Dear design office,

We buy machine tools by open tender for public workshops: tram depots, harbour yards and technical colleges. From next year we expect to take 120 abrasive waterjet cutting machines a year, for metal plate, stone, rubber and board.

The jet must cover 3,000 x 1,500 mm with 305 mm of height travel, move at 12 m/min across the table and 6 m/min vertically, and repeat within 0.1 mm. The table must carry 400 lb per square foot (1,953 kg/m²) over that whole area. Operators load it dry, yet cutting sheet up to 20 mm thick should stay below 80 dB(A) at the control stand.

Each machine gets a fenced bay 6.3 m wide and 3.3 m deep, with 4.4 m of headroom; the control stand may be outside it. Empty, the machine may weigh 5 t at most and must move in one piece on our lift trucks, whose tines are 150 mm wide, 60 mm thick and 840 mm apart between centres.

Pump and bulk garnet come under other lots. You get water at 4,150 bar in 3/8 inch coned and threaded tube, for a 0.33 mm orifice, air at 7 bar, and 400 V three-phase at 20 A. Spray and garnet get everywhere. Electrical equipment follows EN 60204-1, and the emergency stop must halt motion, jet and garnet.

Bids are scored on price and upkeep together, so we want a sound middle-priced machine. Depot fitters must renew whatever the jet wears in the table with hand tools, lifting no item over 25 kg. Bearings, drives and similar service parts must be open-market types.

We assume a maker with the usual machine-builder's shop: machining, fabrication, sheet work, painting, assembly and electrical fitting, with outside suppliers for castings, forgings, mouldings, heat treatment and circuit boards.

Kind regards,
Framework purchasing, workshop equipment

# The design

**What has to be carried**

The heavy thing here is the table. At 1,953 kg/m² over 4.5 m² the work weighs 8.8 t. The tank holds 2.38 x 3.53 x 0.74 m of water, about 5.9 t after the air space described below. With 4.2 t of machine, that makes 18.9 t on the floor. The jet pushes back with only about 50 N (3 l/min at 910 m/s), so the gantry is sized for stiffness and its own inertia.

So the table stands still and the head travels. I first consider an arm cantilevered over the 1.5 m direction, because it leaves three sides open for loading. It reaches about 1.7 m past its guides. With guide blocks 200 mm apart, a shift of 0.01 mm between them becomes 0.085 mm at the jet, nearly all of the 0.1 mm allowed. A bridge held at both ends doesn't magnify such an error, so I take the bridge.

The rails could stand on their own frame, free of the tank's movement. But then the truck lifts two things, and each move means a new alignment. I hang the rails on brackets on the tank's short ends, and all but the wheeled console goes as one piece. Two 200 x 100 x 6 tubes under the floor, 840 mm apart, give the tines 188 x 88 mm of clear space.

The tank is 8 mm S235 plate, welded. Its floor lies on tubes running from front to rear. Galvanised slats, 3 x 100 mm at 60 mm pitch, carry the work on three lines. With every slot filled, one slat takes about 1.72 kN; over an 812 mm span its moment is 1.15 x 812²/8 = 95 N m, or 30 MPa at the notch over the middle support. If the floor sags and that support gives way, the slat spans 1,585 mm and sees 361 N m, or 113 MPa. The worst 100 x 100 x 6 floor tube takes at most 16 kN from the middle line, plus water: 10.4 kN m, about 160 MPa without help from the floor plate. If the middle pair of feet carries nothing, a front corner foot sees about 55 kN against its 70 kN rating.

The jet travels from 190 to 1,700 mm behind the tank's front. The outer slat combs stand at 160 and 1,740 mm, out of its way, and can be welded in. The middle comb lies under the jet, so it comes in four loose lengths of about 20 kg that stand in welded shoes. Slots staggered by 0.25 mm grip each slat from alternate sides.

**Dry to load, wet to cut**

Raising the water needs either a second vessel with a pump or air inside the tank. A pump would have to live with garnet. I use a bell, open below, that holds 0.392 x 3.192 x 0.261 m = 327 litres. Over 8.4 m² of tank this lifts the water about 39 mm, from 14 mm below the slat tops to 25 mm above them. A weir holds it there, 30 mm under the rim, and a hand valve does the rest.

**Keeping a 4.2 m bridge square**

The bridge is a 150 x 400 x 10 tube between rails 4,170 mm apart. With 1.5 kN of carriage at mid-span it sags 0.05 mm (PL³/48EI). Driving one end would let it rack, so each side has its own 32 x 20 ball screw and 1.5 kW servo. Each gives 2π x 0.9 x 4.9 N m / 0.02 m = 1,390 N continuously. I estimate the moving gantry at 1 t, so 1 m/s² asks about 1 kN of the pair.

The cross screw has 3.5 m of thread and its problem is whirling. With a core of about 35 mm it whirls near 540 rpm. A 20 mm lead needs 600 rpm for 12 m/min and fails; a 40 mm lead needs 300. The coarse lead costs force, and a 3:1 gearhead restores it to 1,960 N. The vertical axis has a 20 x 5 screw and a 400 W servo that gives 1,440 N. Its slide and head, estimated at 35 kg, need 340 N to hold, and a brake holds them when power goes.

All guides are standard profile rails, size 30 on base and bridge and size 20 on the head slide. Pleated bellows and wipers keep garnet off the large ones; a cover and an apron protect the small ones.

A welded tank is never true enough for these rails. Machining its ends would need a mill that takes the whole tank. Instead each rail beam is set on eight jack screws and resin is poured under it, which allows 4 mm of error either way. The price is that realigning a beam later means pouring again.

**High pressure to a moving head**

Two straight 3/8 inch tubes with three swivels follow the bridge. They are 840 mm between swivels and need 435 to 1,567 mm of their 1,680 mm reach, so they never lock straight. For cross and height travel I use a 1/4 inch steel whip arching overhead, with a coil at each end. A second scissor would add weight and seals to the carriage. The whip bends at every traverse, though; I estimate a swing of 190 MPa either way at worst, and its life is the weakest point of this design. A break could cut or strike someone, so before release the whip must get a burst sleeve over its whole length, a restraint at each end and a renewal interval well short of the life found by test. The sleeve's weight adds to the bending, which has to be worked out again, and its thickness has to be checked in the coils, whose turns lie 16 mm apart between centres. The restraints need a place as well, since only 14 mm of the tube is straight between each gland and its coil.

Energy chains, one per axis, take cables and air to the carriage and air alone on to the head; the garnet hose shares the first two and then hangs free. The cabinet is fixed outside the far rail. The stop button works through a two-channel relay that drops the contactors, the drives' safe torque off and the feed to the jet and garnet valves. Both valves close by spring.

**Made 120 times a year**

At this volume dies and patterns don't pay. Tank, risers and covers are laser-cut, bent and welded; saddles, bearing blocks and slide are milled from 6061 aluminium. Tank and riser plate is bent at 10 mm inside radius, 2 mm sheet at 2 mm. Rail seats are welded on as pads 30 mm thick, and after stress relief they are faced to 25 mm in one plane. Pads of 560 and 160 mm make up both seat lengths: three and one give 1,840 mm, six and one give 3,520. The head body is hardened 420 stainless; valve, orifice, nozzle body and mixing tube are bought.

Assembly follows the load path. The tank is welded and set on its feet, then each side in turn gets its beam, chocks, base drive, bellows and riser. The bridge follows, then carriage, head, bridge bellows and covers, cabinet, chains and console. For service, screwed panels open the risers, the carriage housing has a latched lid, and grease points are gathered behind each riser and behind the carriage, but for one nipple on the head's cover.

**Against the tender**

- Travel: met, with 5 mm beyond each end on the two horizontal axes. At the bottom of 305 mm the tip stands 2.5 mm above the slats.
- Speed: met by calculation; no motor passes 1,200 of its 3,000 rpm.
- Repeatability of 0.1 mm: to be tested, with the tank both empty and full, since the rails hang on it.
- Table load: missed until the slats are thickened. All 56 slots are filled, so the slats span 55 x 60 = 3,300 mm, past both ends of the 3,000 mm; with nine slots empty at one end, 390 mm of the working length would lie open. The floor tube holds, at 160 MPa against the 235 of S235, and so do the feet. But a slat 3 mm thick buckles sideways at about 300 N m, even with the middle comb steadying it, and sees 361 N m if that comb sinks with the floor. At 4 mm it holds to about 700 N m, so the slats must be made that thick and their slots widened to match; the stepped front wall, its ribs and the welds await a load test.
- Noise: to be tested. A 20 mm sheet lies 5 mm under water; anything over 25 mm stands out of it.
- Bay: met. Width is 4.9 m, or 5.7 m with a cabinet door open; depth over full travel is 2.9 m; the whip's length keeps it under 4.1 m.
- Mass: 4.18 t by estimate, within 5 t, to be weighed.
- Truck tines: they fit, with 19 mm at each side; balance and stiffness when lifted are to be tested.
- Water: missed until the whip is guarded and its renewal interval set. Inlet tube and bought parts suit 4,150 bar and 0.33 mm; the whip's fatigue life is to be tested.
- Supply: met. The tender names no neutral, and a 230 V drive on the vertical axis would need one, or a transformer that heats the closed cabinet. So that axis too has a 400 V motor and drive, and all four run on the three phases alone. 5.2 kW is 7.5 A at unity power factor and 12.5 A at the 0.6 to which drives without chokes can fall, against 20 A, and the air circuit is laid out for 7 bar.
- EN 60204-1 and the stop circuit: to be tested.
- Spray and garnet: sealing of guides and cabinet is to be tested, as the bellows are open below.
- Wear parts: met for the slats, 4 kg each, and the middle combs, 20 kg each, which all lift out. The floor and the comb shoes are welded in under 0.7 m of water; their wear is to be tested. If the jet marks them, the floor needs loose wear plates and the shoes must be bolted.
- Open-market service parts: met for rails, screws, bearings and drives.
- Price: not costed.

The model still lacks the thicker slats and the whip's burst sleeve and end restraints.

design.py (build123d, millimetres) builds the pieces and their assembly, and ends with product, the parts list, where each made piece names the folder of its shop programs. Its other words: bodies: what moves as one, the first standing still; joins: how the copies of a body hold; joints: a tree, each at 0 in the pose drawn; stops: copies that meet at the end of a range; loops: pins that close a linkage; couples: gears, screws, belts and cables; cables: drawn only; order: each copy with the way it comes from, and how far; show: about six seconds of the product at work; slings: cloth or cord fast to two bodies; carries: the load of its use; yearly: how many are made in a year; spec: the ratings, loads, sizes and flows of such a product; drives: what moves each axis; tools: tool points with their payload. Part 1 of 6:

FILE: design.py
"""Bridge-type abrasive waterjet, 3000 x 1500 x 305 mm of travel.

x runs from the tank's front to its rear (base axes Y and V), y along the bridge (axis X), z up (axis Z).
Frame pieces are drawn for the far side (+y); carriage pieces about the carriage's middle; drive pieces about their screw.
"""

import math
from collections import defaultdict
from functools import cache
from types import SimpleNamespace

from build123d import *


FRONT, REAR = Vector(-1, 0, 0), Vector(1, 0, 0)
NEAR, FAR = Vector(0, -1, 0), Vector(0, 1, 0)
DOWN, UP = Vector(0, 0, -1), Vector(0, 0, 1)
CUT = Mode.SUBTRACT

# Fasteners; every screw and nut of the gantry, its drives and the castors is set with medium thread locker
PITCH = {3: 0.5, 4: 0.7, 5: 0.8, 6: 1, 8: 1.25, 10: 1.5, 12: 1.75, 16: 2, 20: 2.5}
CORE = {3: 2.5, 4: 3.3, 5: 4.2, 6: 5, 8: 6.8, 10: 8.5, 12: 10.2, 16: 14, 20: 17.5}
CLEAR = {3: 3.4, 4: 4.5, 5: 5.5, 6: 6.6, 8: 9, 10: 11, 12: 13.5}
SINK = {5: 9.5, 6: 11, 8: 15, 10: 18}
CAP_HEAD = {3: (5.5, 2.5), 4: (7, 3), 5: (8.5, 4), 6: (10, 5), 8: (13, 6), 10: (16, 8), 12: (18, 10)}  # ISO 4762: head, key
BUTTON_HEAD = {4: (7.6, 2.2, 2.5), 5: (9.5, 2.75, 3), 6: (10.5, 3.3, 4), 8: (14, 4.4, 5)}  # ISO 7380: head, height, key
PAN_HEAD = {3: (5.6, 2.4), 4: (8, 3.1), 5: (9.5, 3.7)}  # ISO 7045: head, height
DOWEL, DOWEL_L = 10, 36
STUD_L = 16  # M6 weld studs
PRESS_HOLE, PRESS_NUT = 5.5, (7, 4.5, 1.8)  # M4 press nut for thin sheet: across flats, height, collar
SKIN, SKIN_R = 2, 2  # covers: thickness and inner bend radius
STOUT, STOUT_R = 3, 3  # enclosures
PLATE, PLATE_R = 8, 10  # tank and risers
SEAM = 0.2  # play at each side of an open corner
# But for the tank's rim, cut edges of sheet and plate are dressed by hand 0.2 to 0.5, and drawn square

# Axes
Y_TRAVEL, X_TRAVEL, Z_TRAVEL = 1500, 3000, 305
OVERRUN = 5  # from a software limit to the buffer
Y_TO_FRONT = 290
CARRIAGE_Y = -1410
Y_RANGE = (-Y_TO_FRONT - OVERRUN, Y_TRAVEL - Y_TO_FRONT + OVERRUN)
X_RANGE = (-X_TRAVEL / 2 - OVERRUN - CARRIAGE_Y, X_TRAVEL / 2 + OVERRUN - CARRIAGE_Y)
Z_RANGE = (-Z_TRAVEL - 2, 3)

# Tank
TANK_DEPTH, TANK_HALF = 2400, 1775
TANK_INSIDE = TANK_HALF - PLATE
TANK_BOTTOM, FLOOR_Z, RIM_Z, RIM_W = 50, 150, 930, 60
RIM_BEVEL = 1  # ground on the rim's inner edge, which hands and sheets slide over
TOE_X, TOE_Z, FASCIA_Z = 90, 200, 275
FRONT_WALL = [(TOE_X, TANK_BOTTOM), (TOE_X, TOE_Z), (0, FASCIA_Z), (0, RIM_Z), (RIM_W, RIM_Z)]
REAR_WALL = [(TANK_DEPTH, TANK_BOTTOM), (TANK_DEPTH, RIM_Z), (TANK_DEPTH - RIM_W, RIM_Z)]
FLOOR_X = (TOE_X + PLATE, TANK_DEPTH - PLATE)
FORK_Y, FORK_TUBE = 420, (200, 100, 6)
BEARER, BEARER_YS = (100, 100, 6), (-1290, -860, 0, 860, 1290)
FOOT_BEARER, FOOT_PLATE = (100, 80, 6), (80, 20)
FOOT_Y, FOOT_XS = TANK_INSIDE - 50, (145, 1245, 2345)
FOOT_THREAD, FOOT_D, FOOT_H, FOOT_TOP = 20, 90, 22, 85
FOOT = [(0, 0), (FOOT_D / 2 - 1, 0), (FOOT_D / 2, 1), (FOOT_D / 2, 12), (20, FOOT_H), (FOOT_THREAD / 2, FOOT_H), (FOOT_THREAD / 2, FOOT_TOP - 1.5), (FOOT_THREAD / 2 - 1.5, FOOT_TOP), (0, FOOT_TOP)]
RIB_YS, RIB_W = (-1335, -465, 465, 1335), 120
COMB_XS, COMB_T, COMB_Z = (160, 930, 1740), 5, (570, 850)  # the outer two are welded in, clear of the jet; the middle one lifts out
COMB_LEG, SLAT_BEARER = 220, (60, 10)
MIDDLE_COMBS, MIDDLE_LEG, SHOE = 4, 300, (120, 8, 80, 20)  # shoe: length, thickness, height, web under its slot
SLAT_X, SLAT_T, SLAT_H, SLAT_TOP = (100, 1785), 3, 100, 875
SLAT_BOTTOM, NOTCH = SLAT_TOP - SLAT_H, (6, 20)
REAR_NOTCH_W = 14  # the front notch locates the slat; the rear one takes up the spacing of the welded combs
SLAT_PITCH, SLOT_W, SLOTS = 60, 3.5, 56  # every slot has its slat, so that the whole work area bears the load
SLOT_YS = [(k - (SLOTS - 1) / 2) * SLAT_PITCH for k in range(SLOTS)]
MIDDLE_L = SLOTS // MIDDLE_COMBS * SLAT_PITCH
SHOE_YS = [s * (MIDDLE_L - MIDDLE_LEG) / 2 for s in (-1, 1)]
# Water level: the bell's 330 litres lift the water by 39, from 14 under the slat tops to the weir's sill, 25 above them.
# Filled at 100 litres a minute with the water already at the sill, while 40 run off, it stays 7 below the rim.
BELL_X, BELL_HALF, BELL_Z, BELL_T = (1820, 2220), 1600, (510, SLAT_BOTTOM), 4
HANGER, HANGER_XS, HANGER_YS, HANGER_END = (40, 10), (1772, 2310), (-900, 900), 22
WEIR, WEIR_Z = (200, 60), (470, SLAT_TOP + 25)
LEVEL_VALVE, LEVEL_VALVE_AT, RIM_HOSE_X = (40, 70, 4), (85, 850), 197  # outside the far wall, by the console
MOUNT_PAD = (60, 110, 10)  # under the level valve and the cable guards
GUARD, GUARD_AT, GUARD_PAD_YS = (50, 40, 28), 300, (-600, 600)  # height, depth, flange
GUARD_YS = (-TANK_HALF / 2, TANK_HALF / 2)
PORT_D, PORT_L, PORT_THREAD, PORT_PITCH = 48, 24, 33.4, 2.209  # 1 inch NPT, without its taper
PORT = [(PORT_THREAD / 2, 0), (PORT_D / 2, 0), (PORT_D / 2, PORT_L - 1), (PORT_D / 2 - 1, PORT_L), (PORT_THREAD / 2, PORT_L)]
FRONT_PORT = (-1670, 865)
DRAINS, OVERFLOW, BELL_PORT = [(-1200, 200), (1200, 200)], (1500, 520), (2120, 1500)
PANEL_L, PANEL_Z = 640, (485, 820)
WORK_SHEET = (110, 2250, -1170, 1330, 19)

# Profile rails and ball-screw drives
RAIL_30 = SimpleNamespace(size=30, w=28, h=26, waist=20.5, pitch=80, screw=8, screw_l=30, hole=9, head=14, sink=12, top=45, gap=6, block=(60, 97.4, 70), holes=(40, 40), deep=10)
RAIL_20 = SimpleNamespace(size=20, w=20, h=17.5, waist=14.6, pitch=60, screw=5, screw_l=20, hole=6, head=9.5, sink=8.5, top=30, gap=4.6, block=(44, 77.5, 50.5), holes=(32, 36), deep=6)
LARGE = SimpleNamespace(  # supports shared by Y, V and X
    axis=52, half=50, width=170, length=145, bolt=10, bolt_l=110, bolt_x=62, bolt_zs=(-45, -110), bore=52, bearing=15, ring=34, through=46,
    pocket=(42, -32, -120, -40, 11), tunnel=58, spigot=95, motor_screw=8, motor_screw_l=25, motor_pcd=115, shaft=24, shaft_l=45, cap=(76, 44, 10), cap_screw=5, cap_pcd=64,
    journal=25, journal_l=65, thread_l=18, pitch=1.5, spacer=(33, 20), lock=(45, 12), end=20, end_l=30, coupling=(56, 66), pinch=(6, 20, 20),
    float_l=25, growth=1, float_x=45, tail=20, groove=(23.9, 1.3, 1.2), buffer=(30, 20, 8, 12), buffer_at=(68, 12))
SMALL = SimpleNamespace(
    axis=32, half=30, width=100, length=92, bolt=6, bolt_l=70, bolt_x=38, bolt_zs=(-35, -65), bore=35, bearing=11, ring=22, through=30,
    pocket=(25, -20, -76, -27, 6.5), tunnel=36, spigot=50, motor_screw=5, motor_screw_l=20, motor_pcd=70, shaft=14, shaft_l=30, cap=(56, 27, 6), cap_screw=4, cap_pcd=46,
    journal=15, journal_l=40, thread_l=12, pitch=1, spacer=(21, 7), lock=(25, 8), end=12, end_l=20, coupling=(34, 40), pinch=(3, 10, 12),
    float_l=20, growth=0.2, float_x=27, tail=15, groove=(14.3, 1.1, 1), buffer=(15, 15, 4, 8), buffer_at=(41, 12))
SENSOR, SENSOR_Y, SENSOR_ZS, SENSOR_SINK = (12, 20), 8, (-28, -42), 4.5
SENSOR_ENDS = (-48, -3)  # cable end and nose: behind the motor block's face, out of the saddle's way when the buffer gives
FLAG, FLAG_GAP = (10, 40, 10), 3  # steel target that passes beside a home switch: across flats, length, stud
BASE_AXIS = SimpleNamespace(
    support=LARGE, rail=RAIL_30, d=32, lead=20, thread=1850, gear=1, motor_l=160, rail_l=1840, rail_x=80, block_z=100, block_screw=60,
    nut=(58, 56, 92, 68, 15), nut_pcd=74, nut_angles=(30, 150, 210, 330), nut_screw=8, nut_screw_l=30,
    housing=(100, 40, 70), housing_screw=(8, 30), housing_holes=(41, (32, 56)), saddle=(230, 300, 70),
    range=Y_RANGE, torque=(4.9, 14.7), efficiency=0.9, speed=200, motor_way=250)
CROSS_AXIS = SimpleNamespace(
    support=LARGE, rail=RAIL_30, d=40, lead=40, thread=3500, gear=3, motor_l=250, rail_l=3480, rail_x=150, block_z=170, block_screw=60,
    nut=(73, 71, 114, 84, 17), nut_pcd=93, nut_angles=(30, 150, 210, 330), nut_screw=10, nut_screw_l=35,
    housing=(120, 45, 80), housing_screw=(8, 30), housing_holes=(50, (36, 64)), saddle=(386, 450, 100),
    range=X_RANGE, torque=(4.9, 14.7), efficiency=0.85, speed=200, motor_way=500)
LIFT_AXIS = SimpleNamespace(
    support=SMALL, rail=RAIL_20, d=20, lead=5, thread=600, gear=1, motor_l=165, rail_l=596, rail_x=75, block_z=90, block_screw=40,
    nut=(36, 41, 58, 44, 10), nut_pcd=47, nut_angles=(45, 135, 225, 315), nut_screw=6, nut_screw_l=20,
    housing=(62, 24, 45), housing_screw=(6, 25), housing_holes=(24, (22, 37)), saddle=(200, 260, 60),
    range=Z_RANGE, torque=(1.27, 3.8), efficiency=0.9, speed=100, motor_way=100)
PAD_T, PAD_W, PAD_STOCK = 25, 30, 30  # rail seats, with 5 to mill off after welding
PAD_HOLES, END_PAD_HOLES = 7, 2  # each seat is a row of pads, end to end
MOTOR_PAD_L, FLOAT_PAD_W, FLOAT_PAD_L = 150, 120, 50
SPACER_PLAY, CHANNEL_PLAY, CAP_GAP = 0.2, 2, 0.5
GREASE_D, GREASE_HOLE, GREASE_FITTING, GREASE_BEND = 4, 9, (6, 10), 16
MANIFOLD, MANIFOLD_PORTS = (22, 90, 18), [18 * k for k in range(-2, 3)]
RISER_MANIFOLD_Z, HOUSING_MANIFOLD = 1000, (160, 2030)

# Base rails
RAIL_Y, RAIL_MID, RAIL_HALF = 2085, 1168, 1122
BASE_BEAM, BEAM_Z = (220, 120, 10), 590
BEAM_VENT = 14  # in each end plate, so that the hollow breathes in welding and stress relief
BASE_SEAT = BEAM_Z + BASE_BEAM[1] + PAD_T
BASE_SCREW_Z, BASE_SHOULDER = BASE_SEAT + LARGE.axis, 2075
BRACKET_XS = [RAIL_MID + d for d in (-908, -303, 303, 908)]
BRACKET_W, BRACKET_T, BRACKET_Z, BRACKET_REACH, GUSSET_T, WALL_PAD_T = 200, 16, 255, 2190, 12, 20
CHOCK_T, CHOCK_HOLE, CHOCK_WASHER = 6, 18, (28, 10.5, 4)  # each beam can be set 4 either way in height and across
JACKS, JACK = [(-35, RAIL_Y + y) for y in (-75, 75)], (12, 30)
BRACKET_SEAT = BEAM_Z - CHOCK_T
BRACKET_TOP = BRACKET_SEAT - BRACKET_T
BRACKET_Y = TANK_HALF + WALL_PAD_T
WALL_BOLTS = [(x, z) for x in (-65, 65) for z in (290, 410, 530)]
BEAM_BOLTS = [(x, RAIL_Y + y) for x in (-65, 65) for y in (-75, 75)]
ARM_BOLTS = [(1910, 520), (2020, 520)]
TRAY_HALF, TRAY_Y, TRAY_LIP = 1012, (1925, 2247), 16
STAY_XS, STAY_YS = (-606, 0, 606), (RAIL_Y - 70, RAIL_Y + 70)
DRAIN_AT, DRAIN_HOLE = (60, 1950), 18
END_T, POST_D, POST_L = 10, 16, 100
BASE_FOLD = [(1932, 600), (1932, 952), (2020, 952), (2238, 879), (2238, 600)]
BASE_POSTS = [(y, z) for y in (1962, 2182) for z in (581, 825)]
BASE_FOLD_SCREWS = [(RAIL_Y - 45, 890), (RAIL_Y + 45, 890)]
HOUSING = [(1925, 523), (2243, 523), (2243, 886), (2020, 960), (1925, 960)]
HOUSING_L, GUARD_L, GUARD_Z, FACET = 112, 215, (790, 860), 22
PLEAT, FLANGE_T, FABRIC = 38, 8, 0.8
BASE_PLEATS, BRIDGE_PLEATS = 30, 54

# Risers
RISER_X, RISER_W, RISER_Z = (530, 850), 310, (596, 1530)
RISER_MID = sum(RISER_X) / 2
LEAN, FRONT_KNEE, REAR_KNEE, RISER_BACK = 32, 1130, 1020, 1085
RISER_FRONT = [(RISER_X[0], RISER_Z[0]), (RISER_X[0], FRONT_KNEE), (RISER_X[0] + (RISER_Z[1] - FRONT_KNEE) * math.tan(math.radians(LEAN)), RISER_Z[1])]
RISER_REAR = [(RISER_X[1], RISER_Z[0]), (RISER_X[1], REAR_KNEE), (RISER_BACK, REAR_KNEE + (RISER_BACK - RISER_X[1]) / math.tan(math.radians(LEAN))), (RISER_BACK, RISER_Z[1])]
RISER_INSIDE = RISER_W / 2 - PLATE
LOBE_Z, DECK_T, DECK_STOCK = 1225, 20, 25
DECK_Z = BASE_SEAT + RAIL_30.top + BASE_AXIS.saddle[2]
DECK_BOLTS = [(x, y) for x in (-125, 125) for y in (-32, 32)] + [(0, -80), (0, 80)]
PANEL_SPLIT, PANEL_EDGE, PANEL_SCREW, WINDOW_EDGE = 930, 8, 24, 42
UPPER_SCREW_ZS, LOWER_SCREW_ZS = (1123, 1314), (695, 853, 886)
GRIP, GRIP_HOLE, GRIP_SCREWS, RISER_GRIP = (125, 62), (95, 42), (-55, 55), (915, 1395)
CABLE_HOLE, CABLE_HOLE_X, CABLE_HOLE_Z = 50, 840, 1460
DUCT, DUCT_Z = (150, 100, 5), (1155, 1570)  # an L of mitred tube behind the far riser: middle of its foot, top of its leg
DUCT_ELBOW, DUCT_TURN = 150, 45
RECESS_X, RECESS_Z = 900, 1240  # a step in the far riser's slope, under its lobe, takes the duct's toe
DUCT_X = RISER_BACK + DUCT[0] / 2
DUCT_HEEL = DUCT_X - DUCT_ELBOW * math.cos(math.radians(DUCT_TURN))
DUCT_KNEE = DUCT_Z[0] + DUCT_ELBOW * math.sin(math.radians(DUCT_TURN))
DUCT_TOE = RECESS_X + 1
DUCT_SCREWS = [(y, z) for y in (-30, 30) for z in (1425, 1495)]
DUCT_WINDOW, DUCT_WINDOW_AT = 80, (995, 1135)  # in the foot's outer side

# Bridge
BRIDGE_BEAM, BRIDGE_X, BRIDGE_Z, BRIDGE_HALF = (150, 400, 10), 900, 1575, 2180
BRIDGE_MID = (BRIDGE_X + BRIDGE_BEAM[0] / 2, BRIDGE_Z + BRIDGE_BEAM[1] / 2)
CROSS_SCREW_X = BRIDGE_X - PAD_T - LARGE.axis
BRIDGE_FOOT = (116, 180)
BRIDGE_BOLTS = [(x, y) for x in (-35, 35) for y in (-65, 65)]
BRIDGE_DOWELS = [(0, -35), (0, 35)]
BRIDGE_FOLD = [(730, 1580), (730, 2003), (1020, 2114), (1095, 2114), (1095, 1580)]
BRIDGE_FOLD_SCREWS = [(950, 2050), (1050, 2070)]
BRIDGE_POSTS = [(x, z) for x in (775, 1050) for z in (1605, 1955)]
CAP = [(705, 1573), (705, 2008), (1020, 2128), (1102, 2128), (1102, 1573)]
CAP_Y = BRIDGE_HALF + END_T + POST_L + SKIN
CAP_TOP_Y, CAP_SHIELD = 2185, (1950, 1800)
CAP_HEM = (770, 2246, 1525)
SKIRT_SCREW_XS, SKIRT_LUG = (885, 973), (4, 30, 10)  # lug: thickness, rise along the skirt, screws from its end
PAN_X, PAN_HALF, PAN_WALL, PAN_EARTH = (728, 1260), 1925, 110, (1115, 1850)
PAN_SCREW_XS = (940, 1010)
PAN_SCREWS = [(x, y) for x in PAN_SCREW_XS for y in (-1800, -900, 900, 1800)]

# High-pressure line: a scissor of 3/8 inch tube to the bridge, and 1/4 inch tube from there
LINE_D, LINE_RISE, LINE_Z = 6.35, 13.5, 1630  # rise: from a mounting face to the tube's middle
UNION, UNION_GLAND, UNION_SCREWS = 44, 12, [(-13, 13), (13, -13)]
TUBE_CLAMP, TUBE_CLAMP_SCREWS, TUBE_CLAMP_YS = (34, 30), (-10, 10), (400, 1000, 1600)  # DIN 3015, group 1
SWIVEL = SimpleNamespace(half=20, foot=30, width=34, head=36, spindle=16, step=38, gland=19, reach=38, seat=14, screws=(-12, 12))
LINK_L, LINK_D, LINK_BORE, LINK_PITCH = 840, 9.53, 3.18, 1.058  # between swivels; the threads are 3/8-24, left hand
FEED_AT, FEED_END_X = (1330, 2420), 1620  # the lower swivel on the cabinet, and the upper one
FEED_ARM, FEED_ARM_Z = (80, 60, 8), (1470, 1650)  # width at the duct and at the tip, thickness
WHIP_AT, WHIP_FOOT_Z, WHIP_BRACKET, WHIP_TOP = (1510, 0), 1930, (70, 8), 3500  # its foot stands at the middle of the X travel
COIL_D, COIL_TURNS, COIL_PITCH, COIL_LEAD = 200, 2, 16, 60
SLIDE_UNION_Z, WHIP_CLAMP = 2700, (86, 2455)
WHIP_SCREWS = [(x, WHIP_AT[1]) for x in PAN_SCREW_XS]

# Carriage and drive housing
CARRIAGE_X = BRIDGE_X - PAD_T - RAIL_30.top - CROSS_AXIS.saddle[2]
CARRIAGE_HALF = CROSS_AXIS.saddle[1] / 2
SIDE_Y = CARRIAGE_HALF + STOUT
BOX_X, BOX_Z = (CARRIAGE_X + 2, 1370), (1990, 2325)
SIDE_BOTTOM, SIDE_GAP = 1582, (795, 1056)
SIDE_RELIEF = LARGE.cap[0] + 6  # the X screw's bearing cap passes here when the buffer gives
SIDE_SCREWS = [(783, z) for z in (1610, 1680, 1870, 1940)]
LID_EAVE, LID_RIDGE, LID_R = 2358, 2470, 800
LATCH_XS, LATCH_SCREWS, LID_GRIP = (775, 1327), ((-34, -22), (16, 26)), (1051, 2372)
RIM, RIM_GAP, LID_PIN, LID_PIN_EDGE, LID_EARTH = 36, 4, (12, 9, 20), 24, (1312, 100)  # pin: diameter, straight length, length
LACING_X, LACING_ZS, LACING_BAR = 760, (2073, 2141, 2209), (20, 5)
HOSE_D, HOSE_CLIP, HOSE_STUD_X, HOSE_CLIP_Z = 13, (12, 20, 2), 1130, LACING_ZS[1]  # clip: width, from its hole to the hose, thickness
PLUMB_Y, PLUMB_Z, PLUMB_STRIP, PLUMB_TAB, PLUMB_SCREW_ZS = -130, (1670, 1965), (16, 8), (18, 1795, 1825), (1700, 1935)
LIFT_BASE_T, LIFT_HALF, LIFT_Z = 30, 113, (SIDE_BOTTOM, 2300)
LIFT_X = CARRIAGE_X - LIFT_BASE_T
LIFT_LEDGE, LIFT_STOCK, APRON_YS = 2, 35, (-50, 50)
LIFT_SHOULDER = LIFT_Z[0] + SMALL.float_l + LIFT_AXIS.thread
LIFT_SADDLE_Z = LIFT_SHOULDER - SMALL.buffer[1] - Z_RANGE[1] - LIFT_AXIS.saddle[1] / 2
LIFT_BOLTS = [(y, z) for y in (-35, 35) for z in (1640, 1690, 1860, 1920)]
LIFT_SINK, LIFT_PANEL_ZS = 11, (1620, 1930, 2260)
CHAIN_BOX = (645, 205, 2055, 2300)  # front, outer side, bottom, top
HOSE_HOLE, HOSE_HOLE_Z, MOTOR_HOLE, FLOOR_HOLE = 44, 2110, (165, 2230), (1185, 150, 70)
ENTRIES = {  # sealed entries of the drive housing: hole, wall, and each lead's diameter and place
    "Floor entry": (FLOOR_HOLE[2], STOUT, {"mains": (11, 20, 0), "bus": (7, -10, 18), "earth": (6, 10, 18), "air": (8, 0, 0), "logic": (6, -20, 0), "safety": (6, -10, -18), "valves": (5, 10, -18)}),
    "Hose entry": (HOSE_HOLE, STOUT + SKIN, {"garnet": (6, -12, 0), "jet": (6, 12, 0)}),
    "Motor entry": (HOSE_HOLE, STOUT, {"power": (9, 0, 0), "encoder": (7, 11, 0), "home": (5, -10, 0)})}
BOARD, BOARD_HOLES, BOARD_AT, STANDOFF_L = (100, 70, 1.6), (90, 60), (1010, -20), 10
BOARD_PLUGS = {"supply": (-22, 27), "signals": (14, 27), "garnet": (-26, -27), "jet": (-4, -27), "home": (22, -27)}
HOUSING_EARTH = (1290, 140)
VALVE_XS, VALVE_Y, SOLENOID_L, LIFT_DRIVE, LIFT_DRIVE_AT = (900, 950), -135, 70, (60, 160, 130), (990, 150)

# Z slide and cover
SLIDE_T = 20
SLIDE_X = LIFT_X - RAIL_20.top - LIFT_AXIS.saddle[2]
SLIDE_Z, SLIDE_WINDOWS = (1565, 2730), ((2230, 2420), (2490, 2650))
SLIDE_RIB, SLIDE_RIB_Y, SLIDE_RIB_Z = (15, 90, 30), 95, (1950, 2200)  # thickness, depth below and at the top
SLIDE_RIB_SCREW_ZS, SLIDE_RIB_FOOT_X, SLIDE_RIB_SINK = (1610, 1750, 1890, 2030, 2170), 520, 7
SLIDE_BOLTS = [(y, z) for y in (-45, 45) for z in (-115, 115)]
COVER_X, COVER_HALF, COVER_FACET = 378, LIFT_HALF + SKIN, 36
COVER_Z = (1540, 1590, 1625, 2750)  # sides, front and facets begin
COVER_SCREW_ZS = (1700, 2000, 2540)
FOOT_PLATE_Z, SLIDE_FOOT_YS = SLIDE_Z[0] - SLIDE_T, (-85, 85)
POCKET = (508, 205, 2255, 2505)  # front, outer side, bottom, top
COVER_HOLE, COVER_HOLE_AT = 50, (POCKET[0] + 28, POCKET[2] + 70)
HOPPER_AT, SHELF_Z = (520, 170), 2060
REGULATOR_AT = (450, 2320)
COVER_STAY_Z = 2455
LIFT_NIPPLE_AT = (440, 2120)

# Cutting head; heights from the tip of the mixing tube
JET_X, STANDOFF = 485, 2.54
TIP_Z = SLAT_TOP + STANDOFF + Z_TRAVEL
TUBE_D, TUBE_L, TUBE_BORE, COLLAR = 7.14, 101.6, 1.02, (12, 36, 43)
NOSE, NECK, FINE = 20, 16, 1.5  # M20 x 1.5 and M16 x 1.5
HEAD_D, HEAD_H, INLET_H, SEAT_H, WEEP = 32, (43, 68, 150), 112, 122, (2, 129)
HEAD_BODY = [(4.5, 43), (NOSE / 2 - 1, 43), (NOSE / 2, 44), (NOSE / 2, 65), (8.8, 65), (8.8, 68), (HEAD_D / 2 - 0.52, 68), (HEAD_D / 2 - 0.02, 68.5), (HEAD_D / 2 - 0.02, 98),
             (18, 98), (18, 102), (HEAD_D / 2, 102), (HEAD_D / 2, 149), (HEAD_D / 2 - 1, 150)]
CHAMBER, SEAT_CONE = (9, 5.5, 103, 121.5), 2.6  # carbide mixing chamber: outside, bore, from, to
HEAD_BORE = [(NECK / 2, 150), (NECK / 2, 131), (7.25, 131), (7.25, 129.2), (6, 127), (6, SEAT_H + SEAT_CONE), (CHAMBER[0] / 2, SEAT_H), (CHAMBER[0] / 2, CHAMBER[2]),
             (3.6, CHAMBER[2]), (3.6, 70.7), (4, 70), (4, 43.9)]  # every step that a part must find is a 30 degree cone
HEAD_FLATS, INLET_NOSE = (27, 134), 5
NOZZLE_NUT = [(3.75, 24), (14, 24), (15, 25), (15, 63), (14, 64), (NOSE / 2, 64), (NOSE / 2, 36), (9.25, 36), (9.25, 30), (3.75, 30)]
TUBE_SPACER = [(3.65, 30), (9, 30), (9, COLLAR[1]), (3.65, COLLAR[1])]
ORIFICE_L = 10
NOZZLE_BODY = [(2, 132), (3.25, 132), (NECK / 2 - 1, 133), (NECK / 2, 134), (NECK / 2, 150), (6.8, 150), (6.8, 153), (11, 153), (12, 154),
               (12, 196), (11, 197), (6.8, 197), (6.8, 200), (NECK / 2, 200), (NECK / 2, 216), (NECK / 2 - 1, 217), (3.25, 218), (2, 218)]
NOZZLE_FLATS = (21, 160, 180)
VALVE_H, WATER_PORT_H = (200, 218, 252, 292), 234
CLAMP_D, CLAMP_H, CLAMP_LUG = 54, (58, 98), (58, -1, 9)  # a round collar; its lug: rear end, far side, fillet
CLAMP_SCREW_X, CLAMP_SEAT, CLAMP_SLIT = -21.5, 7, 2  # its pinch screw
ARM_Y, ARM_FOOT, ARM_FOOT_XS, ARM_TOP_XS = (-24, -4), (25, 56), (32, 49), (76, 108)
ARM_MID, KEY, KEY_PLAY, KEY_X, KEY_R = sum(ARM_Y) / 2, 3, 0.1, 19, 6  # the arm's ends sit in keyways
TRAM_X, TRAM_HALF, TRAM_T, TRAM_SINK, TRAM_JACK = (535, 608), 55, 20, 9, (6, 20)
TRAM_PULLS, TRAM_JACKS = ([(x, ARM_MID + s * y) for x in (545, 598) for s in (-1, 1)] for y in (28, 45))
SHIELD = (30, 130, 75, 3)  # radius at the jet, distance to the rear lobe, its radius, thickness

# Garnet metering unit; heights from the top of its shelf
HOPPER_H = 90
HOPPER = [(4, -18), (11, -18), (12, -17), (12, -3), (10.8, -3), (10.8, 0), (39, 0), (40, 1), (40, HOPPER_H), (32, HOPPER_H), (32, 45), (10, 10), (4, 10)]
HOPPER_LID = [(8, HOPPER_H), (40, HOPPER_H), (40, HOPPER_H + 11), (39, HOPPER_H + 12), (8, HOPPER_H + 12)]
HOPPER_THREAD, LID_PCD, FEED_X, DISC, VENT = 24, 72, -23, (22, 5.1, 1), (4.5, -25)
DIVERTER = [(3, -52), (4.5, -52), (5, -50), (5, -34), (18, -30), (18, -4), (17, -3), (12, -3), (12, -19.3), (3, -19.3)]

# Energy chains: width, height, pitch, bend radius, rise from the loop to the moving bracket; the runs' lengths as the machine stands
CHAIN_FOOT, CHAIN_END, CHAIN_WALL, CHAIN_SCREWS = 3, 80, 1.6, (-15, 15)
CHAIN_Y, CHAIN_TRAY = 2319, (1600, 2600, 66, 607, 60)  # tray, low behind the rail: from, to, half width, underside, height
BASE_CHAIN = SimpleNamespace(w=96, h=56, pitch=67, r=200, rise=40, loop=1940, fixed=330, moving=830)
CROSS_CHAIN = SimpleNamespace(w=100, h=49, pitch=66, r=180, rise=0, loop=-1560, fixed=1560, moving=170)
LIFT_CHAIN = SimpleNamespace(w=70, h=40, pitch=42, r=87, rise=0, loop=2690, fixed=480, moving=280)
CROSS_CHAIN_X, LIFT_CHAIN_Y = 1185, -161
CHAIN_ARM_Z, CHAIN_ARM_H = CHAIN_TRAY[3] + SKIN + 2 * CHAIN_FOOT + BASE_CHAIN.h + 2 * BASE_CHAIN.r + BASE_CHAIN.rise, 115
ARM_SHEET, TRAY_SCREW_YS = 4, (CHAIN_Y - 25, CHAIN_Y + 25)
TRAY_WALL_SCREWS = [(x, CHAIN_TRAY[3] + 40) for x in (1650, 1920)]  # from inside the cabinet

# Electrical cabinet
CABINET_X, CABINET_Y, CABINET_Z = (430, 1980), (2385, 2595), (520, 1215)
ARM_T, CABINET_BOLT_ZS = 16, (560, 860)
OUTRIGGER_Y, OUTRIGGER_Z = (1880, 2258), (470, 560, 905)  # its root and its post; under, over and top
*ARM_XS, TRAY_ARM_X = [x + GUSSET_T / 2 + ARM_T / 2 for x in BRACKET_XS[1:]]
OPENING = [(high - low) / 2 for low, high in (CABINET_X, CABINET_Z)]  # half its width and height; two doors close it, on the far side
DOOR_LAP, DOOR_GAP, DOOR_PLAY, DOOR_LIP, DOOR_SWING, GASKET = 16, 4, 1.5, 20, 120, (12, 6)
MULLION, MULLION_SCREWS = (60, 18, 40), [(-11, -28), (11, -28)]  # width, depth of its flanges and of its end tabs
MULLION_HALF = OPENING[1] - STOUT - 0.25
HINGE = SimpleNamespace(out=10, back=18, zs=(-230, 230), t=3, knuckle=12, pin=6, length=60, middle=32, leaf=40, wing=60,
                        leaf_screws=[(-28, -18), (-28, 18)], wing_screws=[(-38, 0), (-52, 0)])  # its pin stands out from the end wall and back from the rim
LOCK = SimpleNamespace(x=55, barrel=22, spindle=14, flange=(28, 56, 5), screws=(-20, 20), cam=(40, 18, 4))
GEAR_PLATE = (485, 1560, 835, 1140, 5)
GEAR_Y = CABINET_Y[0] + STOUT + GEAR_PLATE[4]
GEAR_Z = 1010  # middle of the row of switchgear
GEAR = {  # x, width, height, depth
    "Breaker": ((520,), 54, 90, 70), "Branch breaker": ((585, 650), 54, 90, 70), "Contactor": ((720, 780), 45, 80, 90), "Safety relay": ((835,), 23, 100, 115),
    "Power supply": ((900,), 60, 125, 115), "Motion controller": ((1060,), 180, 130, 60), "Servo drive": ((1230, 1360, 1490), 90, 180, 180)}
ENTRY_X, ENTRY_Y, ENTRY_HOLES, ENTRY_PITCH, ENTRY_T = 1215, 2480, 18, 30, 14
EARTH_X, EARTH_ZS, EARTH_L = 1430, (860, 100), 22  # studs in the cabinet and below the tank's floor
MAIN_SWITCH_AT, INLET_AT, CONDUIT_AT = (2485, 920), (2480, 620), (560, 2480)
UNDER_Z = 440  # where the cables run below the cabinet
BUTTON_HOLE, INLET_L, FITTING_L = 22.3, 70, 46

# Console, in its own frame with the operator at -y
CONSOLE_AT, CONSOLE_TURN = (-665, 1930), 26
CASTOR_H, LEG, AXLE_Y, AXLE_HALF = 100, (50, 30, 3), 330, 285
LEG_ROOT, LEG_SPLAY, LEG_L = 170, 13, 585
CASTOR_X, CASTOR_REACH = AXLE_HALF - 30, LEG_L - 30
PEDESTAL, PEDESTAL_Z, SOLE_T = (248, 100, 286), CASTOR_H + LEG[1], 20
SLEEVE_D, SOLE_REACHES = 15, (50, 175)  # sleeves keep bolts from crushing the tubes
GROMMET, GROMMET_AT, DESK_HOLE_Y = 15, (40, 910), 140
SOLE_BOLTS = [(s * (LEG_ROOT + reach * math.tan(math.radians(LEG_SPLAY))), AXLE_Y - LEG[0] / 2 - reach) for reach in SOLE_REACHES for s in (-1, 1)]
DESK, DESK_Z, DESK_H, DESK_NOSE, DESK_PULL = (255, -205, 292), 935, 60, 25, (90, 14)
HANDLE = [(235, DESK_Z), (-208, DESK_Z), (-302, 838), (-290, 812), (-270, 812), (-192, 880), (235, 880)]
HANDLE_T, HANDLE_BAR, HANDLE_SCREW_YS = 6, (22, -281, 832), (-150, 80)
SCREEN_TILT, HOOD, HOOD_Y = 23, (250, 665, 100), 90
SCREEN, SCREEN_Y = (400, 335, 30), 440
SCREEN_SCREWS = [(x, SCREEN_Y + y) for x in (-188, 188) for y in (-155, 155)]
SWITCH_BOX, BUTTON_Y, BUTTON_XS = (215, 30, 255, 30), 155, (-160, -80, 0, 80, 160)
HOOD_SCREW_YS, HOOD_PLAY = (110, 610), 0.25
KEYBOARD, KEYBOARD_Y, KEYBOARD_SCREWS, MOUSE_AT = (400, 140, 14), -70, (-150, 150), (345, -110)
CONDUIT_Z, CONDUIT_X, CONDUIT_D, CONDUIT_HOLE = 800, -130, 30, 35
CONDUIT_WAY = [(-1100, 1420), (-415, 1680), (160, 2055)]


# ---------------------------------------------------------------- features

def block(x0, x1, y0, y1, z0, z1, mode=Mode.ADD):
    with Locations(((x0 + x1) / 2, (y0 + y1) / 2, (z0 + z1) / 2)):
        Box(abs(x1 - x0), abs(y1 - y0), abs(z1 - z0), mode=mode)


def rounded(outline, plane=Plane.XY):
    """A sketch through corners (u, v) or (u, v, radius)."""
    with BuildSketch(plane) as sketch:
        Polygon(*[corner[:2] for corner in outline], align=None)
        for u, v, *radius in outline:
            if radius:
                fillet(sketch.vertices().sort_by_distance((u, v, 0))[0], radius[0])
    return sketch.sketch


def oblong(u0, u1, v0, v1, *radius):
    return [(u0, v0, *radius), (u1, v0, *radius), (u1, v1, *radius), (u0, v1, *radius)]


def prism(axis, outline, start, end, mode=Mode.ADD):
    """An outline in (y, z), (x, z) or (x, y), extruded along x, y or z."""
    plane, way = {"x": (Plane.YZ.offset(start), REAR), "y": (Plane.XZ.offset(-start), FAR), "z": (Plane.XY.offset(start), UP)}[axis]
    extrude(rounded(outline, plane), amount=end - start, dir=way, mode=mode)


def hollow_section(axis, middle, section, start, end):
    """Rectangular hollow section: (width, height, wall), corners 1.5 walls round."""
    (u, v), (w, h, wall) = middle, section
    prism(axis, oblong(u - w / 2, u + w / 2, v - h / 2, v + h / 2, 1.5 * wall), start, end)
    prism(axis, oblong(u - w / 2 + wall, u + w / 2 - wall, v - h / 2 + wall, v + h / 2 - wall, 0.5 * wall), start, end, CUT)


def rod(points, way, d, length, mode=Mode.ADD):
    with Locations(*[Plane(tuple(p), z_dir=way).location for p in points]):
        Cylinder(d / 2, length, align=(Align.CENTER, Align.CENTER, Align.MIN), mode=mode)


def drill(points, way, d, depth):
    rod(points, way, d, depth, CUT)


def tap(points, way, d, depth):
    """A blind thread, its core hole three pitches deeper."""
    drill(points, way, d, depth)
    drill(points, way, CORE[d], depth + math.ceil(3 * PITCH[d]))


def counterbore(points, way, screw, sink, depth):
    drill(points, way, CLEAR[screw], depth)
    drill(points, way, SINK[screw], sink)


def seat(point, way, d, depth):
    """A bore with a lead-in chamfer."""
    drill([point], way, d, depth)
    with Locations(Plane(point, z_dir=way).location):
        Cone(d / 2 + 0.5, d / 2, 0.5, align=(Align.CENTER, Align.CENTER, Align.MIN), mode=CUT)


def spin(profile, mode=Mode.ADD):
    revolve(rounded(profile, Plane.XZ), Axis.Z, mode=mode)


def ring(outside, bore, z0, z1):
    return oblong(bore / 2, outside / 2, z0, z1)


def hexagon(across, z0, z1, mode=Mode.ADD):
    prism("z", circle(across / math.cos(math.pi / 6), range(0, 360, 60)), z0, z1, mode)


def circle(pcd, angles=(45, 135, 225, 315)):
    return [(pcd / 2 * math.cos(math.radians(a)), pcd / 2 * math.sin(math.radians(a))) for a in angles]


def at_x(x, points):
    return [(x, y, z) for y, z in points]


def at_y(y, points):
    return [(x, y, z) for x, z in points]


def at_z(z, points):
    return [(x, y, z) for x, y in points]


def sides(corners):
    return list(zip(corners, corners[1:] + corners[:1]))


def normal_of(corners):
    return sum((a.cross(b) for a, b in sides(corners)), Vector()).normalized()


def shrunk(corners, gaps):
    """A flat outline with each side moved inward by its gap."""
    normal = normal_of(corners)
    lines = [(a + normal.cross((b - a).normalized()) * gap, (b - a).normalized()) for (a, b), gap in zip(sides(corners), gaps)]
    return [p + u * ((q - p).cross(v).dot(normal) / u.cross(v).dot(normal)) for (p, u), (q, v) in zip(lines[-1:] + lines[:-1], lines)]


def inset(outline, gaps):
    gaps = gaps if isinstance(gaps, list) else [gaps] * len(outline)
    return [(p.X, p.Y) for p in shrunk([Vector(*corner[:2]) for corner in outline], gaps)]


def fold(faces, inward, t=SKIN, radius=SKIN_R):
    """Sheet metal behind flat faces, which give its outside with sharp corners; inward is the metal's side of the first.
    Each further face is bent from the earliest one that shares a side with it; other shared sides are open corners."""
    faces = [[Vector(p) for p in face] for face in faces]
    radii = radius if isinstance(radius, list) else [radius] * len(faces)
    if normal_of(faces[0]).dot(inward) > 0:
        faces[0].reverse()

    def shared(i, j):
        return next(((m, n) for m, (a, b) in enumerate(sides(faces[i])) for n, (c, d) in enumerate(sides(faces[j])) if a == d and b == c), None)

    def turn(i, j, m):
        a, b = sides(faces[i])[m]
        ni, nj = normal_of(faces[i]), normal_of(faces[j])
        return math.atan2(ni.cross(nj).dot((b - a).normalized()), ni.dot(nj))

    gaps, bends = [[0] * len(face) for face in faces], []
    for j in range(1, len(faces)):
        if not any(shared(i, j) for i in range(j)):
            faces[j].reverse()
        for rank, i in enumerate(i for i in range(j) if shared(i, j)):
            m, n = shared(i, j)
            angle, r = turn(i, j, m), radii[j - 1]
            slope = math.tan(abs(angle) / 2)
            gaps[i][m] = gaps[j][n] = t * slope + SEAM if rank else (r + t * (angle > 0)) * slope
            if not rank:
                bends.append((i, m, j, n, angle, r))
    flats = [shrunk(face, gap) for face, gap in zip(faces, gaps)]
    solids = [Solid.extrude(Face(Wire.make_polygon(flat)), normal_of(flat) * -t) for flat in flats]
    bent = {(i, m) for i, m, *_ in bends} | {(j, n) for _, _, j, n, *_ in bends}
    for i, m, j, n, angle, r in bends:
        (a, b), (c, d), normal = sides(flats[i])[m], sides(flats[j])[n], normal_of(flats[i])
        way = (b - a).normalized()
        relief = [t * ((f, (k + step) % len(faces[f])) in bent) for f, k in ((i, m), (j, n)) for step in (-1, 1)]
        first = a + way * max(relief[0], (d - a).dot(way) + relief[3])
        last = a + way * min((b - a).length - relief[1], (c - a).dot(way) - relief[2])
        section = Face(Wire.make_polygon([first, last, last - normal * t, first - normal * t]))
        axis = Axis(first - normal * (r + t), way) if angle > 0 else Axis(first + normal * r, -way)
        solids.append(Solid.revolve(section, math.degrees(abs(angle)), axis))
    add(solids)


def strip(axis, line, start, end, inward, t=SKIN, radius=SKIN_R):
    """Sheet bent along a line of corners, from start to end along an axis."""
    put = {"x": at_x, "y": at_y, "z": at_z}[axis]
    fold([put(start, [a, b]) + put(end, [b, a]) for a, b in zip(line, line[1:])], inward, t, radius)


def tray(axis, outline, level, rim, walls=range(4), t=SKIN, radius=SKIN_R):
    """A flat base at level, with walls bent from the listed sides as far as rim."""
    put, way = {"x": (at_x, REAR), "y": (at_y, FAR), "z": (at_z, UP)}[axis]
    faces = [put(level, [a, b]) + put(rim, [b, a]) for a, b in (sides(outline)[k] for k in walls)]
    fold([put(level, outline), *faces], way * (rim - level), t, radius)


def handed(side):
    if side < 0:
        mirror(about=Plane.XZ, mode=Mode.REPLACE)


# ---------------------------------------------------------------- tank

def fork_notches():
    w, h, _ = FORK_TUBE
    for y in (-FORK_Y, FORK_Y):
        block(TOE_X - 1, TANK_DEPTH + 1, y - w / 2 - 0.5, y + w / 2 + 0.5, TANK_BOTTOM - 1, TANK_BOTTOM + h, CUT)


def bevel_rim(wall, inward, bevel):
    if bevel:
        chamfer(wall.edges().group_by(Axis.Z)[-1].sort_by(Axis((0, 0, 0), inward))[-1], bevel)


@cache
def make_tank_floor():
    with BuildPart() as floor:
        block(*FLOOR_X, -TANK_INSIDE, TANK_INSIDE, FLOOR_Z, FLOOR_Z + PLATE)
    return floor.part


@cache
def make_front_wall(bevel=RIM_BEVEL):
    with BuildPart() as wall:
        strip("y", FRONT_WALL, -TANK_INSIDE, TANK_INSIDE, REAR, PLATE, PLATE_R)
        fork_notches()
        drill(at_x(0, [FRONT_PORT]), REAR, 34, PLATE)
        bevel_rim(wall, REAR, bevel)
    return wall.part


@cache
def make_rear_wall(bevel=RIM_BEVEL):
    with BuildPart() as wall:
        strip("y", REAR_WALL, -TANK_INSIDE, TANK_INSIDE, FRONT, PLATE, PLATE_R)
        fork_notches()
        drill(at_x(TANK_DEPTH, [*DRAINS, OVERFLOW]), FRONT, 34, PLATE)
        bevel_rim(wall, FRONT, bevel)
    return wall.part


@cache
def make_end_wall(side, bevel=RIM_BEVEL):
    """The rim is bent inward between the rims of the front and rear walls."""
    rim, drop = (RIM_W + 1, TANK_DEPTH - RIM_W - 1), RIM_Z - PLATE - PLATE_R
    with BuildPart() as wall:
        strip("x", [(TANK_HALF, TANK_BOTTOM), (TANK_HALF, RIM_Z), (TANK_HALF - RIM_W, RIM_Z)], *rim, NEAR, PLATE, PLATE_R)
        for x0, x1 in ((0, rim[0]), (rim[1], TANK_DEPTH)):
            block(x0, x1, TANK_INSIDE, TANK_HALF, TANK_BOTTOM, drop)
        for outer, inner in ((0, rim[0] - PLATE), (TANK_DEPTH, rim[1] + PLATE)):
            prism("y", [(outer, drop - 20), (inner, drop - 20), (inner, RIM_Z), (outer, RIM_Z, PLATE + PLATE_R)], TANK_INSIDE, TANK_HALF)
        prism("y", [(0, TANK_BOTTOM), *FRONT_WALL[:3]], TANK_INSIDE, TANK_HALF, CUT)
        if side > 0:
            drill([(EARTH_X, TANK_HALF, EARTH_ZS[1])], NEAR, 6, PLATE)
        bevel_rim(wall, NEAR, bevel)
        handed(side)
    return wall.part


@cache
def make_fork_tube():
    with BuildPart() as tube:
        hollow_section("x", (0, FLOOR_Z - FORK_TUBE[1] / 2), FORK_TUBE, TOE_X, TANK_DEPTH)
    return tube.part


@cache
def make_floor_bearer():
    with BuildPart() as tube:
        hollow_section("x", (0, FLOOR_Z - BEARER[1] / 2), BEARER, *FLOOR_X)
    return tube.part


@cache
def make_foot_bearer():
    with BuildPart() as tube:
        hollow_section("x", (0, FLOOR_Z - FOOT_BEARER[1] / 2), FOOT_BEARER, *FLOOR_X)
        drill([(x, 0, FLOOR_Z - FOOT_BEARER[1]) for x in FOOT_XS], UP, 22, FOOT_BEARER[2])
    return tube.part


@cache
def make_foot_plate():
    w, t = FOOT_PLATE
    with BuildPart() as plate:
        block(-w / 2, w / 2, -w / 2, w / 2, 0, t)
        drill([(0, 0, 0)], UP, FOOT_THREAD, t)
    return plate.part


@cache
def make_end_rib():  # takes the moment of a rail bracket, or stiffens the rear wall
    with BuildPart() as rib:
        prism("x", [(0, FLOOR_Z + PLATE), (-2 * RIB_W, FLOOR_Z + PLATE), (-RIB_W, 600), (-30, 820), (0, 820)], -PLATE / 2, PLATE / 2)
    return rib.part


@cache
def make_front_rib():  # carries the floor's load across the toe recess, and stiffens the wall against the first comb
    reach, floor, slope = COMB_XS[0] - COMB_T / 2, FLOOR_Z + PLATE, (FASCIA_Z - TOE_Z) / TOE_X
    rise, ledge = PLATE * (math.hypot(1, slope) - slope), SLAT_BOTTOM - SLAT_BEARER[1]
    toe = [(PLATE, FASCIA_Z + rise + 12), (PLATE + 12, FASCIA_Z + rise - 12 * slope), (FLOOR_X[0], TOE_Z + rise), (FLOOR_X[0], floor)]
    with BuildPart() as rib:
        prism("y", [(reach, floor), (reach, ledge), (SLAT_X[0] - 10, ledge), (50, 890), (PLATE, 890), *toe], -PLATE / 2, PLATE / 2)
    return rib.part


def comb_slots(ys, stagger, bottom):
    """The slots stand left and right by turns, and the other way in the middle comb, so that each slat is held without play."""
    shift = stagger * (SLOT_W - SLAT_T) / 2
    with Locations(*[(0, y + shift * (-1) ** k, bottom + SLAT_H / 2) for k, y in enumerate(ys)]):
        Box(COMB_T, SLOT_W, SLAT_H, mode=CUT)


@cache
def make_slat_comb():
    with BuildPart() as comb:
        block(-COMB_T / 2, COMB_T / 2, -TANK_INSIDE, TANK_INSIDE, *COMB_Z)
        for y in RIB_YS:
            block(-COMB_T / 2, COMB_T / 2, y - COMB_LEG / 2, y + COMB_LEG / 2, FLOOR_Z + PLATE, COMB_Z[0])
        comb_slots(SLOT_YS, 1, SLAT_BOTTOM + NOTCH[1] - 1)
    return comb.part


@cache
def make_middle_comb():
    """Stands under the jet and is renewed with the slats, which bear on the floors of its slots."""
    half, floor, count = MIDDLE_L / 2, FLOOR_Z + PLATE, SLOTS // MIDDLE_COMBS
    _, t, _, web = SHOE
    with BuildPart() as comb:
        block(-COMB_T / 2, COMB_T / 2, 1 - half, half - 1, floor, COMB_Z[1])
        prism("x", oblong(MIDDLE_LEG - half, half - MIDDLE_LEG, floor - 50, floor + MIDDLE_LEG, 30), -COMB_T / 2, COMB_T / 2, CUT)
        for y in SHOE_YS:
            block(-COMB_T / 2, COMB_T / 2, y - t / 2 - 1, y + t / 2 + 1, floor, floor + web + 1, CUT)
        comb_slots([(k - (count - 1) / 2) * SLAT_PITCH for k in range(count)], -1, SLAT_BOTTOM + NOTCH[1])
    return comb.part


@cache
def make_comb_shoe():
    (length, t, h, web), r = SHOE, NOTCH[0] / 2
    half = [(length / 2, 0), (length / 2, web), (20, h), (r + 6, h), (r, h - 12), (r, web)]
    with BuildPart() as shoe:
        prism("y", half + [(-x, z) for x, z in half[::-1]], -t / 2, t / 2)
    return shoe.part


@cache
def make_slat_bearer(rear):  # the rear one also holds the air bell
    w, t = SLAT_BEARER
    with BuildPart() as bearer:
        block(0, w, -TANK_INSIDE, TANK_INSIDE, SLAT_BOTTOM - t, SLAT_BOTTOM)
        if rear:
            drill([(HANGER_XS[0] - COMB_XS[2] - COMB_T / 2, y, SLAT_BOTTOM) for y in HANGER_YS], DOWN, 10, t)
    return bearer.part


@cache
def make_slat():
    close, h = NOTCH
    with BuildPart() as slat:
        prism("y", oblong(*SLAT_X, SLAT_BOTTOM, SLAT_TOP, 4), -SLAT_T / 2, SLAT_T / 2)
        for x, w in zip(COMB_XS, (close, close, REAR_NOTCH_W)):  # notches over the combs keep it from sliding
            half = [(w / 2 + 3, 0), (w / 2, 6), (w / 2, h)]
            prism("y", [(x + u, SLAT_BOTTOM + v) for u, v in half + [(-u, v) for u, v in half[::-1]]], -SLAT_T / 2, SLAT_T / 2, CUT)
    return slat.part


@cache
def make_air_bell():  # open below, its corner seams welded shut; it lifts out to be painted and for the tank to be dug out
    with BuildPart() as bell:
        tray("z", oblong(*BELL_X, -BELL_HALF, BELL_HALF), BELL_Z[1], BELL_Z[0], t=BELL_T, radius=BELL_T)
        drill([(*BELL_PORT, BELL_Z[1])], DOWN, 34, BELL_T)
    return bell.part

@cache
def make_bell_hanger():
    (w, t), (x0, x1) = HANGER, HANGER_XS
    with BuildPart() as hanger:
        prism("z", oblong(x0 - HANGER_END, x1 + HANGER_END, -w / 2, w / 2, 5), BELL_Z[1], BELL_Z[1] + t)
        drill([(x, 0, BELL_Z[1]) for x in HANGER_XS], UP, CLEAR[10], t)
    return hanger.part


@cache
def make_hanger_lug():
    (w, t), x = HANGER, HANGER_XS[1]
    with BuildPart() as lug:
        prism("z", [(x - HANGER_END, -w / 2, 5), (FLOOR_X[1], -w), (FLOOR_X[1], w), (x - HANGER_END, w / 2, 5)], BELL_Z[1] - t, BELL_Z[1])
        drill([(x, 0, BELL_Z[1])], DOWN, 10, t)
    return lug.part


@cache
def make_weir():  # a box over the overflow port, open at the top, its seams welded shut
    (w, depth), y = WEIR, OVERFLOW[0]
    with BuildPart() as weir:
        tray("x", oblong(y - w / 2, y + w / 2, *WEIR_Z), FLOOR_X[1] - depth, FLOOR_X[1], (0, 1, 3), BELL_T, BELL_T)
    return weir.part


def mount_screws(u=0, v=0):
    return [(u, v + dv) for dv in ears(LEVEL_VALVE[1])]


@cache
def make_mounting_pad():  # tapped before it is welded on all round, so that no hole enters the tank
    w, h, t = MOUNT_PAD
    with BuildPart() as pad:
        prism("z", oblong(-w / 2, w / 2, -h / 2, h / 2, 6), 0, t)
        drill(at_z(0, mount_screws()), UP, 6, t)
    return pad.part


@cache
def make_cable_guard():  # two of them carry the near axis' leads across the rear wall, above the drains
    (h, depth, flange), t = GUARD, MOUNT_PAD[2]
    half = [(t + SKIN, h / 2 + flange), (t + SKIN, h / 2), (depth, h / 2)]
    with BuildPart() as guard:
        strip("y", [(TANK_DEPTH + x, GUARD_AT + z) for x, z in half + [(x, -z) for x, z in half[::-1]]], 0.5 - TANK_HALF / 2, TANK_HALF / 2 - 0.5, FRONT)
        drill(at_x(TANK_DEPTH + t, [hole for y in GUARD_PAD_YS for hole in mount_screws(y, GUARD_AT)]), REAR, CLEAR[6], SKIN)
    return guard.part


@cache
def make_port_socket():
    with BuildPart() as socket:
        spin(PORT)
    return socket.part


@cache
def make_name_plate():
    with BuildPart() as plate:
        prism("x", [(0, PANEL_Z[0], 3), (PANEL_L, PANEL_Z[0], 15), (PANEL_L, PANEL_Z[1] - 80, 60), (PANEL_L - 70, PANEL_Z[1], 60), (0, PANEL_Z[1], 3)], -SKIN / 2, SKIN / 2)
    return plate.part


# ---------------------------------------------------------------- base rails

@cache
def make_wall_pad():
    """Tapped before it is welded on all round, so that no hole enters the tank."""
    with BuildPart() as pad:
        prism("y", oblong(-BRACKET_W / 2 - 10, BRACKET_W / 2 + 10, BRACKET_Z - 10, BEAM_Z + 10, 6), TANK_HALF, BRACKET_Y)
        drill(at_y(BRACKET_Y, WALL_BOLTS), NEAR, 12, WALL_PAD_T)
    return pad.part


@cache
def make_bracket_foot():
    with BuildPart() as foot:
        block(-BRACKET_W / 2, BRACKET_W / 2, BRACKET_Y, BRACKET_Y + BRACKET_T, BRACKET_Z, BRACKET_SEAT)
        drill(at_y(BRACKET_Y, WALL_BOLTS), FAR, CLEAR[12], BRACKET_T)
    return foot.part


@cache
def make_bracket_top():
    with BuildPart() as top:
        block(-BRACKET_W / 2, BRACKET_W / 2, BRACKET_Y + BRACKET_T, BRACKET_REACH, BRACKET_TOP, BRACKET_SEAT)
        drill(at_z(BRACKET_TOP, BEAM_BOLTS), UP, CHOCK_HOLE, BRACKET_T)
        drill(at_z(BRACKET_TOP, JACKS), UP, JACK[0], BRACKET_T)
    return top.part


@cache
def make_bracket_gusset():
    root, tip = BRACKET_Y + BRACKET_T, BRACKET_REACH - 20
    with BuildPart() as gusset:
        prism("x", [(root, 290), (root + 30, 290), (tip, BRACKET_TOP - 30), (tip, BRACKET_TOP), (root + 15, BRACKET_TOP), (root, BRACKET_TOP - 15)], -GUSSET_T / 2, GUSSET_T / 2)
        drill(at_x(-GUSSET_T / 2, ARM_BOLTS), REAR, 10, GUSSET_T)
    return gusset.part


def beam_bolts():
    return [(x + dx - RAIL_MID, y) for x in BRACKET_XS for dx, y in BEAM_BOLTS]


def tray_screws():
    return [(x, y) for x in STAY_XS for y in STAY_YS]


@cache
def make_base_beam():
    with BuildPart() as beam:
        hollow_section("x", (RAIL_Y, BEAM_Z + BASE_BEAM[1] / 2), BASE_BEAM, -RAIL_HALF, RAIL_HALF)
        drill(at_z(BEAM_Z, beam_bolts()), UP, 10, BASE_BEAM[2])
        drill(at_z(BEAM_Z, tray_screws()), UP, 6, BASE_BEAM[2])
    return beam.part


@cache
def make_base_end_plate():  # carries the bellows; the servo passes through its window
    window = [(-102, 728), (102, 728), (102, 775), (80, 815), (58, 846), (-58, 846), (-80, 815), (-102, 775)]
    with BuildPart() as plate:
        prism("x", [(BASE_FOLD[0][0], 560), *BASE_FOLD[1:4], (BASE_FOLD[4][0], 560)], -END_T / 2, END_T / 2)
        prism("x", [(RAIL_Y + y, z, 5) for y, z in window], -END_T / 2, END_T / 2, CUT)
        drill(at_x(-END_T / 2, BASE_FOLD_SCREWS), REAR, CLEAR[6], END_T)
        drill([(-END_T / 2, RAIL_Y, BEAM_Z + BASE_BEAM[1] / 2)], REAR, BEAM_VENT, END_T)
    return plate.part


@cache
def make_cover_post():
    with BuildPart() as post:
        rod([(0, 0, 0)], UP, POST_D, POST_L)
        tap([(0, 0, POST_L)], DOWN, 6, 14)
    return post.part


@cache
def make_bellows_tray():
    with BuildPart() as pan:
        strip("x", [(TRAY_Y[0], BEAM_Z - SKIN), (TRAY_Y[1], BEAM_Z - SKIN), (TRAY_Y[1], BEAM_Z + TRAY_LIP)], -TRAY_HALF, TRAY_HALF, UP)
        for x in BRACKET_XS:
            reach = BRACKET_W / 2 + (3 if x in BRACKET_XS[1:3] else 10)
            block(x - RAIL_MID - reach, x - RAIL_MID + reach, TRAY_Y[0], BRACKET_REACH + 3, BEAM_Z - SKIN, BEAM_Z, CUT)
        drill(at_z(BEAM_Z, tray_screws()), DOWN, CLEAR[6], SKIN)
        drill([(*DRAIN_AT, BEAM_Z)], DOWN, DRAIN_HOLE, SKIN)
    return pan.part


@cache
def make_tray_stay():
    with BuildPart() as stay:
        strip("x", [(STAY_YS[0] - 20, BEAM_Z - SKIN), (TRAY_Y[1] + 15, BEAM_Z - SKIN), (TRAY_Y[1] + 15, BEAM_Z - 40)], -20, 20, DOWN, STOUT, STOUT_R)
        drill([(0, y, BEAM_Z - SKIN) for y in STAY_YS], DOWN, CLEAR[6], STOUT)
    return stay.part


@cache
def make_base_bellows_frame():
    half, z = BASE_BEAM[0] / 2 + 4, BASE_FOLD[0][1]
    with BuildPart() as frame:
        prism("x", BASE_FOLD + [(RAIL_Y + half, z), (RAIL_Y + half, DECK_Z - 5, 5), (RAIL_Y - half, DECK_Z - 5, 5), (RAIL_Y - half, z)], -FLANGE_T / 2, FLANGE_T / 2)
        drill(at_x(-FLANGE_T / 2, BASE_FOLD_SCREWS), REAR, 6, FLANGE_T)
    return frame.part


@cache
def make_end_housing(side):
    """A faceted box, folded in one piece; its outer wall runs on as a guard for the pleats."""
    face, rim = at_x(0, inset(HOUSING, [FACET] * 4 + [0])), at_x(FACET, HOUSING)
    walls = [[a, b, (HOUSING_L, *b[1:]), (HOUSING_L, *a[1:])] for a, b in sides(rim)]
    walls[4][1:1] = [face[4], face[0]]
    y, z = HOUSING[1]
    walls[1][3:3] = [(HOUSING_L, y, GUARD_Z[1]), (GUARD_L, y, GUARD_Z[0]), (GUARD_L, y, z + 12)]
    with BuildPart() as housing:
        fold([face, *[[a, b, d, c] for (a, b), (c, d) in zip(sides(face)[:4], sides(rim))], *walls], REAR)
        drill(at_x(0, BASE_POSTS), REAR, CLEAR[6], SKIN)
        handed(side)
    return housing.part


# ---------------------------------------------------------------- drives; z runs along the screw from its fixed bearing, y points away from the seat

def rail_holes(axis):
    count = int((axis.rail_l - 2 * axis.rail.hole) // axis.rail.pitch) + 1
    return [(k - (count - 1) / 2) * axis.rail.pitch for k in range(count)]


def motor_bolts(s):
    return [(x, z) for x in (-s.bolt_x, s.bolt_x) for z in s.bolt_zs]


def float_bolts(s):
    return [(x, s.float_l / 2) for x in (-s.float_x, s.float_x)]


def block_places(axis):
    return [(x, z) for x in (-axis.rail_x, axis.rail_x) for z in (-axis.block_z, axis.block_z)]


def block_holes(rail):
    return [(x * rail.holes[0] / 2, z * rail.holes[1] / 2) for x in (-1, 1) for z in (-1, 1)]


def block_screws(axis):
    return [(x + dx, z + dz) for x, z in block_places(axis) for dx, dz in block_holes(axis.rail)]


def housing_screws(axis):
    x, zs = axis.housing_holes
    return [(s * x, z - axis.housing[2] / 2) for s in (-1, 1) for z in zs]


def saddle_faces(axis):
    under = axis.rail.top - axis.support.axis
    return under, under + axis.saddle[2]


def block_screw_seat(axis):
    return saddle_faces(axis)[0] + axis.block_screw - axis.rail.screw


def housing_screw_seat(axis):
    d, length = axis.housing_screw
    return axis.housing[1] + length - 2 * d
